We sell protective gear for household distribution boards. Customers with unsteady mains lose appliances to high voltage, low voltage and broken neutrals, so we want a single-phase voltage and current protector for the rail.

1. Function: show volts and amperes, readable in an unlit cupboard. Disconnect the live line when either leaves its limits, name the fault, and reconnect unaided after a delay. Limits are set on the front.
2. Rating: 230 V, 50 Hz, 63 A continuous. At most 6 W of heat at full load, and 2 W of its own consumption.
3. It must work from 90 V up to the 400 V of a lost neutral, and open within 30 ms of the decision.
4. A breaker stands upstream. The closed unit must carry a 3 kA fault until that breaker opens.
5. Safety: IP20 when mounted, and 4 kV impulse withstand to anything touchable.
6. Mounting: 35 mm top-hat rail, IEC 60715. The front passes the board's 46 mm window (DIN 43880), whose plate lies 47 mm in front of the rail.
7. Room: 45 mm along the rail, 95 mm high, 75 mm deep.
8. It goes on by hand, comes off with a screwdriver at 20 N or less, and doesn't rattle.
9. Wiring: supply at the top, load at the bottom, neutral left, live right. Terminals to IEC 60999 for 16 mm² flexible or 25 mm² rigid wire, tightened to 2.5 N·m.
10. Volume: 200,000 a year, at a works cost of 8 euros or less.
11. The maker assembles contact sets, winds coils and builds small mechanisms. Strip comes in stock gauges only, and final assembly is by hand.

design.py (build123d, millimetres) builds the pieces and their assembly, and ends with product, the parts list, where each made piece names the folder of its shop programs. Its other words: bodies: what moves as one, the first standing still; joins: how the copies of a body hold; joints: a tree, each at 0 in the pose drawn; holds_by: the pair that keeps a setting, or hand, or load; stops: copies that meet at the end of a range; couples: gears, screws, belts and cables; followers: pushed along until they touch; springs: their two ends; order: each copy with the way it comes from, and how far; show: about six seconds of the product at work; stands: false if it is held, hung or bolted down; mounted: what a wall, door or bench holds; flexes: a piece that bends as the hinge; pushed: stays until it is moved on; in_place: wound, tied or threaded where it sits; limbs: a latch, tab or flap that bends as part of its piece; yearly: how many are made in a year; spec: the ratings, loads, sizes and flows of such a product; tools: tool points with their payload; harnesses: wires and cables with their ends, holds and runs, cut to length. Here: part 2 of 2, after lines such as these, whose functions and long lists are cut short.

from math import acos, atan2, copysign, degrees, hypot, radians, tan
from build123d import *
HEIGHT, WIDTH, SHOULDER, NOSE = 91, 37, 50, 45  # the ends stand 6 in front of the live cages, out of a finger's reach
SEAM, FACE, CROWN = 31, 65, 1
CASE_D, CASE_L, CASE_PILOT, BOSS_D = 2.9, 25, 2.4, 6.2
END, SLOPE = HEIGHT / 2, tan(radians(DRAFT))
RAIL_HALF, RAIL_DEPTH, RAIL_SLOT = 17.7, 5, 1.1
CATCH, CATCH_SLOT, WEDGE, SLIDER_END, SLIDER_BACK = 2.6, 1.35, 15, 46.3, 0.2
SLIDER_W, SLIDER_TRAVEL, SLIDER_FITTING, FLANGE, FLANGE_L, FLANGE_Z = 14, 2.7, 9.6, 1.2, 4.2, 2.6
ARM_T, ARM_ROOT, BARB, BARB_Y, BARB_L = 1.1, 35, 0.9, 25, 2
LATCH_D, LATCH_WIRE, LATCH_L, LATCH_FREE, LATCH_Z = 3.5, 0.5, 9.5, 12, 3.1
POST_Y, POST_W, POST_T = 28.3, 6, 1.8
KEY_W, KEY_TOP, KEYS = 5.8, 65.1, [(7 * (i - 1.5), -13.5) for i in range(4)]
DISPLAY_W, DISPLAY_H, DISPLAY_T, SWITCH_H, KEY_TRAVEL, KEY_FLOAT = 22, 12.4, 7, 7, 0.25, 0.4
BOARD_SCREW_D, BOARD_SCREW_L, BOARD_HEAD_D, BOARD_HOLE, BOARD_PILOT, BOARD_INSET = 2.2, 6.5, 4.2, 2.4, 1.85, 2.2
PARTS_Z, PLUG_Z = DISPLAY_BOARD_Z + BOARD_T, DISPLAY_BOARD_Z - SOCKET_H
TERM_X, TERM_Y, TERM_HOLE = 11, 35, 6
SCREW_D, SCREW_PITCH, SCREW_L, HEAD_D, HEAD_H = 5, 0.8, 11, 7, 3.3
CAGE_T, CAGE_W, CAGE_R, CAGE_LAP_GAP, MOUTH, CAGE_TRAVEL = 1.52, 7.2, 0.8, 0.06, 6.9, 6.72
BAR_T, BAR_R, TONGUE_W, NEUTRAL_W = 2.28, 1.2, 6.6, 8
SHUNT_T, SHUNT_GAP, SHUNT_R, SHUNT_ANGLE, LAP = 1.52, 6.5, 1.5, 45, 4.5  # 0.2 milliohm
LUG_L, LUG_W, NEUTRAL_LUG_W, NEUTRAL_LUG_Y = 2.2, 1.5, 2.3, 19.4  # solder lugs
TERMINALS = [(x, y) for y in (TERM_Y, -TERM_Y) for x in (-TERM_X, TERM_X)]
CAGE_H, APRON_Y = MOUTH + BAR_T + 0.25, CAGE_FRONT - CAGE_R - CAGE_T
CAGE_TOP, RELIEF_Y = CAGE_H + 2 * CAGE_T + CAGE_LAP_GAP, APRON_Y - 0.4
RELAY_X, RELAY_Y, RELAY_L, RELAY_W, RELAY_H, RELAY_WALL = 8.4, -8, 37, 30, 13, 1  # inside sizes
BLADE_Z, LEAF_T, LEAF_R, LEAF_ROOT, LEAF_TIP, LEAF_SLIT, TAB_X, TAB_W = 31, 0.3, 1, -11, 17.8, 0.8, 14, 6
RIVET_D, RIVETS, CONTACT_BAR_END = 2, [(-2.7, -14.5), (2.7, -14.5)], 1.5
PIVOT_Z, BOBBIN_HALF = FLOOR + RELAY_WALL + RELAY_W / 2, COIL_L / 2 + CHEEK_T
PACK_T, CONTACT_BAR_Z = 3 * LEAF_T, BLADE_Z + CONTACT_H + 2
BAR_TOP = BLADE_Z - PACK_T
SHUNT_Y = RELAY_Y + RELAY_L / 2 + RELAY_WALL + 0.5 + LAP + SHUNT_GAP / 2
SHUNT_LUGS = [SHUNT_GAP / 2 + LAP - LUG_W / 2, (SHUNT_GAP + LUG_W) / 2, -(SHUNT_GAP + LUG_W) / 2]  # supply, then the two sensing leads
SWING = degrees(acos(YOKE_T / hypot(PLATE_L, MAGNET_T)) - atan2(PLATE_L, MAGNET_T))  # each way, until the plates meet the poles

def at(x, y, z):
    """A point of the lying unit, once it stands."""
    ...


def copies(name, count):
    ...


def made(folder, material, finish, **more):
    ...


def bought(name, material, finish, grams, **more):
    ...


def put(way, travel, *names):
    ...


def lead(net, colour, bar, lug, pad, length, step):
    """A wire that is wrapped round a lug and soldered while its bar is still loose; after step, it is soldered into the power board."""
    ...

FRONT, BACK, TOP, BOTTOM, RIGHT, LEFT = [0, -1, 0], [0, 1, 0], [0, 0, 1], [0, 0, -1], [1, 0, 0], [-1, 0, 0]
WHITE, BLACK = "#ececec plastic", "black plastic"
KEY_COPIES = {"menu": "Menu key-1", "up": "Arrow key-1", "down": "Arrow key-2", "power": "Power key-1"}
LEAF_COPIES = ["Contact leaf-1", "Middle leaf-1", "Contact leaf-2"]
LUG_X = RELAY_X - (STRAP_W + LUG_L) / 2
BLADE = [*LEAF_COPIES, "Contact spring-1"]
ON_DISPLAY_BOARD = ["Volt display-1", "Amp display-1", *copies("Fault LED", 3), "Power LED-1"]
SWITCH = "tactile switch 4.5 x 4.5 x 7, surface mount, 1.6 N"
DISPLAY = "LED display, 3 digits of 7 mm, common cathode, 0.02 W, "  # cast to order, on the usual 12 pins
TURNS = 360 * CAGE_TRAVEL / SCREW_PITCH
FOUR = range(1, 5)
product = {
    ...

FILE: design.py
    "pieces": {
        "Base": made("base", "PC V0", WHITE),
        "Cover": made("cover", "PC V0", WHITE),
        "Rail slider": made("slider", "acetal (POM)", "white plastic"),
        "Latch spring": made("latch_spring", "spring steel", "phosphated steel"),
        "Overlay": made("overlay", "polyester film", WHITE),
        "Window film": made("window_film", "polyester film", "clear"),
        "Menu key": made("key", "PC-ABS V0", BLACK),
        "Arrow key": made("key", "PC-ABS V0", "#109ff0 plastic"),
        "Power key": made("key", "PC-ABS V0", "#e0161c plastic"),
        "Cage": made("cage", "steel DC01", "zinc steel",
                     threads=[{"male": False, "d": SCREW_D, "pitch": SCREW_PITCH, "from": [0, 0, CAGE_H], "to": [0, 0, CAGE_TOP]}]),
        "Terminal screw": made("terminal_screw", "bolt steel 23MnB4", "zinc steel",
                               threads=[{"male": True, "d": SCREW_D, "pitch": SCREW_PITCH, "from": [0, 0, 0], "to": [0, 0, SCREW_L - SCREW_PITCH]}]),
        "Neutral bar": made("neutral_bar", "copper ETP", "tin"),
        "Input bar": made("input_bar", "copper ETP", "tin"),
        "Output bar": made("output_bar", "copper ETP", "tin"),
        "Contact bar": made("contact_bar", "copper ETP", "copper"),
        "Shunt": made("shunt", "manganin copper alloy", "bronze"),
        "Contact leaf": made("contact_leaf", "beryllium copper", "silver", flexible=True),  # all leaves are mill-hardened C17410
        "Middle leaf": made("middle_leaf", "beryllium copper", "silver", flexible=True),
        "Contact spring": made("contact_spring", "stainless spring steel 301", "stainless steel", flexible=True),
        "Relay case": made("relay_case", "PBT-GF30 V0", BLACK),
        "Relay lid": made("relay_lid", "PBT-GF30 V0", BLACK),
        "Rocker": made("rocker", "PBT-GF30 V0", "white plastic"),
        "Bobbin": made("bobbin", "PBT-GF30 V0", "white plastic"),
        "Magnet": made("magnet", "ceramic ferrite magnet", "dark grey"),
        "Armature plate": made("armature_plate", "steel DC01", "nickel"),
        "Yoke": made("yoke", "steel DC01", "nickel"),
        "Core": made("core", "cold-heading steel C10C", "nickel", set=True),
        "Coil": made("coil", "copper winding", "copper"),
        "Coil pin": made("coil_pin", "brass C260", "tin"),
        "Power board": made("power_board", "FR4", "green plastic"),
        "Display board": made("display_board", "FR4", "green plastic"),
        "Case screw": {"bought": f"TAPPING {CASE_D}x{CASE_L}", "finish": "blackened steel"},
        "Board screw": {"bought": f"TAPPING {BOARD_SCREW_D}x{BOARD_SCREW_L}", "finish": "zinc steel"},
        "Rivet": {"bought": f"RIVET {RIVET_D}x{BAR_T + PACK_T:.2f}", "material": "copper", "finish": "copper"},
        "Moving contact": bought("silver tin oxide contact rivet 5 x 1.5, shank 2, 40 A", "copper", "silver", 0.3),
        "Fixed contact": bought("silver tin oxide contact rivet 5 x 2, shank 2, 40 A", "copper", "silver", 0.45),
        "Volt display": bought(DISPLAY + "red", "epoxy", "#5c0008 plastic", 2.2),
        "Red LED segments": bought(DISPLAY + "red", "epoxy", "#ff1010 plastic", 0.3),
        "Amp display": bought(DISPLAY + "green", "epoxy", "#00443c plastic", 2.2),
        "Green LED segments": bought(DISPLAY + "green", "epoxy", "#10ffd0 plastic", 0.3),
        "Fault LED": bought("LED 3 mm red, smoked lens", "epoxy", "#555555 plastic", 0.1),
        "Power LED": bought("LED 3 mm green", "epoxy", "#58e020 plastic", 0.1),
        "Switch body": bought(SWITCH, "pa6", BLACK, 0.15),
        "Switch button": bought(SWITCH, "pom", "grey plastic", 0.03),
        "Pin header": bought("pin header 2x3, 2.54 mm pitch, angled", "brass", BLACK, 0.5),
        "Pin socket": bought("pin header, female 2x3, 2.54 mm pitch, surface mount", "phosphor bronze", BLACK, 0.3),
    },
    "bodies": {
        "housing": ["Base-1"],
        "slider": ["Rail slider-1"],
        "rocker": ["Rocker-1", "Magnet-1", *copies("Armature plate", 2)],
        "blade": [*BLADE, *copies("Moving contact", 2)],
        **{f"{name} key": [copy] for name, copy in KEY_COPIES.items()},
        **{f"button {i}": [f"Switch button-{i}"] for i in FOUR},
        **{f"screw {i}": [f"Terminal screw-{i}"] for i in FOUR},
        **{f"cage {i}": [f"Cage-{i}"] for i in FOUR},
    },
    "joins": [
        ["Overlay-1", "Cover-1", "glue"], ["Window film-1", "Cover-1", "glue"], ["Relay lid-1", "Relay case-1", "glue"],
        ["Shunt-1", "Input bar-1", "weld"], ["Shunt-1", "Contact bar-1", "weld"],  # by electron beam, which leaves the tongue hard
        *[[contact, "Contact bar-1", "stake"] for contact in copies("Fixed contact", 2)],
        *[[contact, leaf, "stake"] for contact in copies("Moving contact", 2) for leaf in BLADE],
        *[[rivet, piece, "stake"] for rivet in copies("Rivet", 2) for piece in ("Output bar-1", LEAF_COPIES[0])],  # they grip all three leaves
        *[["Core-1", yoke, "stake"] for yoke in copies("Yoke", 2)],
        *[["Rocker-1", insert, "overmould"] for insert in ("Magnet-1", *copies("Armature plate", 2))],
        ["Coil-1", "Bobbin-1", "linked"], *[["Coil-1", pin, "solder"] for pin in copies("Coil pin", 2)],
        *[[bar, "Relay case-1", "glue"] for bar in ("Contact bar-1", "Output bar-1")],  # sealed in their slots with epoxy
        *[["Bobbin-1", pin, "overmould"] for pin in copies("Coil pin", 2)],
        *[[part, "Power board-1", "solder"] for part in ("Pin header-1", *copies("Coil pin", 2))],
        *[[part, "Display board-1", "solder"] for part in ("Pin socket-1", *ON_DISPLAY_BOARD, *copies("Switch body", 4))],
    ],
    "joints": [
        {"name": "latch", "type": "slide", "on": "housing", "moves": "slider", "at": at(0, BARB_Y, FLANGE_Z), "axis": TOP, "range": [0, SLIDER_TRAVEL]},
        {"name": "trip", "type": "hinge", "on": "housing", "moves": "rocker", "at": at(RELAY_X, RELAY_Y, PIVOT_Z), "axis": LEFT, "range": [0, 2 * SWING],
         "holds_by": ["Armature plate-1", "Yoke-2"]},  # the magnet holds both plates on both yokes, at either end
        {"name": "contact", "type": "hinge", "on": "housing", "moves": "blade", "at": at(RELAY_X, RELAY_Y + LEAF_ROOT, BAR_TOP), "axis": LEFT, "range": [0, 4.3],
         "flexes": LEAF_COPIES[0]},  # all three leaves bend along their length and open the contacts by 1.0
        *[{"name": name, "type": "slide", "on": "housing", "moves": f"{name} key", "at": at(*p, KEY_TOP), "axis": BACK, "range": [-KEY_FLOAT, KEY_TRAVEL]}
          for name, p in zip(KEY_COPIES, KEYS)],
        *[{"name": f"switch {i}", "type": "slide", "on": "housing", "moves": f"button {i}", "at": at(*p, PARTS_Z + SWITCH_H), "axis": BACK, "range": [0, KEY_TRAVEL]}
          for i, p in zip(FOUR, KEYS)],
        *[{"name": f"tighten {i}", "type": "hinge", "on": "housing", "moves": f"screw {i}", "at": at(*p, BAR_TOP + SCREW_L), "axis": BACK, "range": [0, TURNS]}
          for i, p in zip(FOUR, TERMINALS)],
        *[{"name": f"clamp {i}", "type": "slide", "on": "housing", "moves": f"cage {i}", "at": at(*p, SEAM), "axis": FRONT, "range": [0, CAGE_TRAVEL]}
          for i, p in zip(FOUR, TERMINALS)],
    ],
    "limbs": [{"name": name, "of": "Rail slider-1", "at": at(s * (SLIDER_W - ARM_T) / 2, ARM_ROOT - 0.6, FLANGE_Z), "axis": [0, s, 0], "range": [0, 4.6],
               "box": [[min(s * 5, s * 9), BARB_Y - 0.5, 0], [max(s * 5, s * 9), ARM_ROOT - 0.6, RAIL_DEPTH]]} for name, s in (("left arm", -1), ("right arm", 1))],
    "springs": [{"copy": "Latch spring-1", "from": ["housing", at(0, POST_Y, LATCH_Z)], "to": ["slider", at(0, POST_Y - LATCH_L, LATCH_Z)]}],
    "couples": [{"follows": f"clamp {i}", "drive": f"tighten {i}", "ratio": SCREW_PITCH / 360, "between": [f"Cage-{i}", f"Terminal screw-{i}"]} for i in FOUR],
    "followers": [{"joint": "contact", "between": [LEAF_COPIES[0], "Rocker-1"], "pushed": True},  # the fork closes it through the contact spring
                  *[{"joint": f"switch {i}", "between": [f"Switch button-{i}", copy], "toward": -1} for i, copy in zip(FOUR, KEY_COPIES.values())]],
    "stops": [
        {"joint": "latch", "at": 0, "between": ["left arm", "Base-1"]},
        {"joint": "latch", "at": SLIDER_TRAVEL, "between": ["Rail slider-1", "Base-1"]},
        {"joint": "trip", "at": 0, "between": ["Armature plate-1", "Yoke-2"]},
        {"joint": "trip", "at": 2 * SWING, "between": ["Armature plate-1", "Yoke-1"]},
        {"joint": "contact", "at": 0, "between": ["Moving contact-1", "Fixed contact-1"]},
        *[{"joint": name, "at": -KEY_FLOAT, "between": [copy, "Cover-1"]} for name, copy in KEY_COPIES.items()],
        *[{"joint": name, "at": KEY_TRAVEL, "between": [copy, f"Switch button-{i}"]} for i, (name, copy) in zip(FOUR, KEY_COPIES.items())],
        *[{"joint": f"switch {i}", "at": KEY_TRAVEL, "between": [f"Switch button-{i}", f"Switch body-{i}"]} for i in FOUR],
        *[{"joint": f"clamp {i}", "at": 0, "between": [f"Cage-{i}", "Base-1"]} for i in FOUR],
        *[{"joint": f"clamp {i}", "at": CAGE_TRAVEL, "between": [f"Cage-{i}", f"{bar} bar-1"]} for i, bar in zip(FOUR, ("Neutral", "Input", "Neutral", "Output"))],
    ],
    "harnesses": [
        lead("N", "blue", "Neutral bar-1", ((TONGUE_W + LUG_L) / 2 - TERM_X, NEUTRAL_LUG_Y, BAR_TOP), "J1", 22, "@neutral"),
        lead("GND", "red", "Shunt-1", (LUG_X, SHUNT_Y + SHUNT_LUGS[0], BAR_TOP + SHUNT_T), "J2", 22, "@power"),
        lead("SENSE_IN", "yellow", "Shunt-1", (LUG_X, SHUNT_Y + SHUNT_LUGS[1], BAR_TOP + SHUNT_T), "J5", 22, "@power"),
        lead("SENSE_OUT", "white", "Shunt-1", (LUG_X, SHUNT_Y + SHUNT_LUGS[2], CONTACT_BAR_Z), "J6", 18, "@power"),
    ],
    "order": [
        {"group": "input", "steps": [{"put": ["Input bar-1"]}, put(FRONT, 5, "Shunt-1"), put(FRONT, 5, "Contact bar-1"), put(BACK, 8, *copies("Fixed contact", 2))]},
        {"group": "output", "steps": [{"put": ["Output bar-1"]}, *[put(FRONT, 5, leaf) for leaf in reversed(LEAF_COPIES)], put(BACK, 5, "Contact spring-1"),
                                      put(FRONT, 8, *copies("Rivet", 2)), put(FRONT, 8, *copies("Moving contact", 2))]},
        # Bobbin and rocker are moulded round their inserts, not slid onto them
        {"group": "motor", "steps": [{"put": ["Bobbin-1"]}, put(LEFT, 5, *copies("Coil pin", 2)), {"put": ["Coil-1"], "in_place": "wound"},
                                     put(TOP, 35, "Core-1"), put(TOP, 15, "Yoke-1"), put(BOTTOM, 15, "Yoke-2")]},
        {"group": "armature", "steps": [{"put": ["Magnet-1"]}, put(FRONT, 5, "Armature plate-1"), put(BACK, 5, "Armature plate-2"), put(RIGHT, 20, "Rocker-1")]},
        *[{"group": f"terminal {i}", "steps": [{"put": [f"Cage-{i}"]}, put(FRONT, 6, f"Terminal screw-{i}")]} for i in FOUR],
        {"group": "power", "steps": [{"put": ["Power board-1"]}, put(LEFT, 6, "Pin header-1")]},
        {"group": "live", "steps": [{"put": ["Relay case-1"]}, *[put(RIGHT, 25, name) for name in ("@motor", "@armature", "@output", "@input", "Relay lid-1")],
                                    put(LEFT, 10, "@power"), put(TOP, 15, "@terminal 2"), put(BOTTOM, 15, "@terminal 4")]},
        {"group": "neutral", "steps": [{"put": ["Neutral bar-1"]}, put(TOP, 15, "@terminal 1"), put(BOTTOM, 15, "@terminal 3")]},
        {"group": "display", "steps": [{"put": ["Display board-1"]}, put(BACK, 5, "Pin socket-1"),
                                       *[put(FRONT, 10, f"Switch body-{i}", f"Switch button-{i}") for i in FOUR], put(FRONT, 12, *ON_DISPLAY_BOARD, "Red LED segments-1", "Green LED segments-1")]},
        {"group": "front", "steps": [{"put": ["Cover-1"]}, put(BACK, 40, *KEY_COPIES.values()), put(BACK, 40, "@display"), put(BACK, 35, *copies("Board screw", 3))]},
        {"group": "catch", "steps": [{"put": ["Rail slider-1"]}, put(FRONT, 6, "Latch spring-1")]},
        {"put": ["Base-1"]}, put(FRONT, 45, "@live"), put(FRONT, 40, "@neutral"), put(FRONT, 40, "@front"),
        put(FRONT, 30, *copies("Case screw", 2)), put(FRONT, 5, "Window film-1"), put(FRONT, 5, "Overlay-1"),
        {"put": ["@catch"], "path": [[0, 0, -SLIDER_FITTING], [0, 8, 0]]},
    ],
    "show": [
        {"move": {f"tighten {i}": TURNS / 2 for i in FOUR}, "seconds": 1.5}, {"light": True, "seconds": 1},
        *[{"move": {name: depth}, "seconds": 0.25} for name in KEY_COPIES for depth in (KEY_TRAVEL, 0)],
        {"move": {"trip": 2 * SWING}, "seconds": 0.4}, {"move": {"trip": 0}, "seconds": 0.4},
        {"move": {"latch": SLIDER_TRAVEL}, "seconds": 0.5}, {"move": {"latch": 0}, "seconds": 0.3},
    ],
    "stands": False,
    "mounted": ["Base-1"],
    "spec": {
        "size": [WIDTH, FACE, END + SLIDER_END], "grams": 170,
        "mates": [["Rail slider-1", "DIN foot", at(0, 0, RAIL_DEPTH), FRONT]],  # base and slider form the foot together
        "swap": {"pull": FRONT, "grip": "Cover-1", "release": "latch", "live": False, "tools": True},  # it tilts off its fixed teeth
        "volts": 230, "amps": 63, "hz": 50, "watts": 1, "watts_lost": 4, "cooling": "AN", "ip": 20,
        "bil_kv": 4,  # toward what can be touched; the open contacts don't isolate
        "ka": 3,  # carried until the breaker upstream opens, not broken here
        "work": [{"drive": "tighten 1", "by": "hand", "out": "clamp 1", "travel": CAGE_TRAVEL}],
        "loads": [{"joint": "tighten 1", "newton_metres": 2.5}],
    },
}
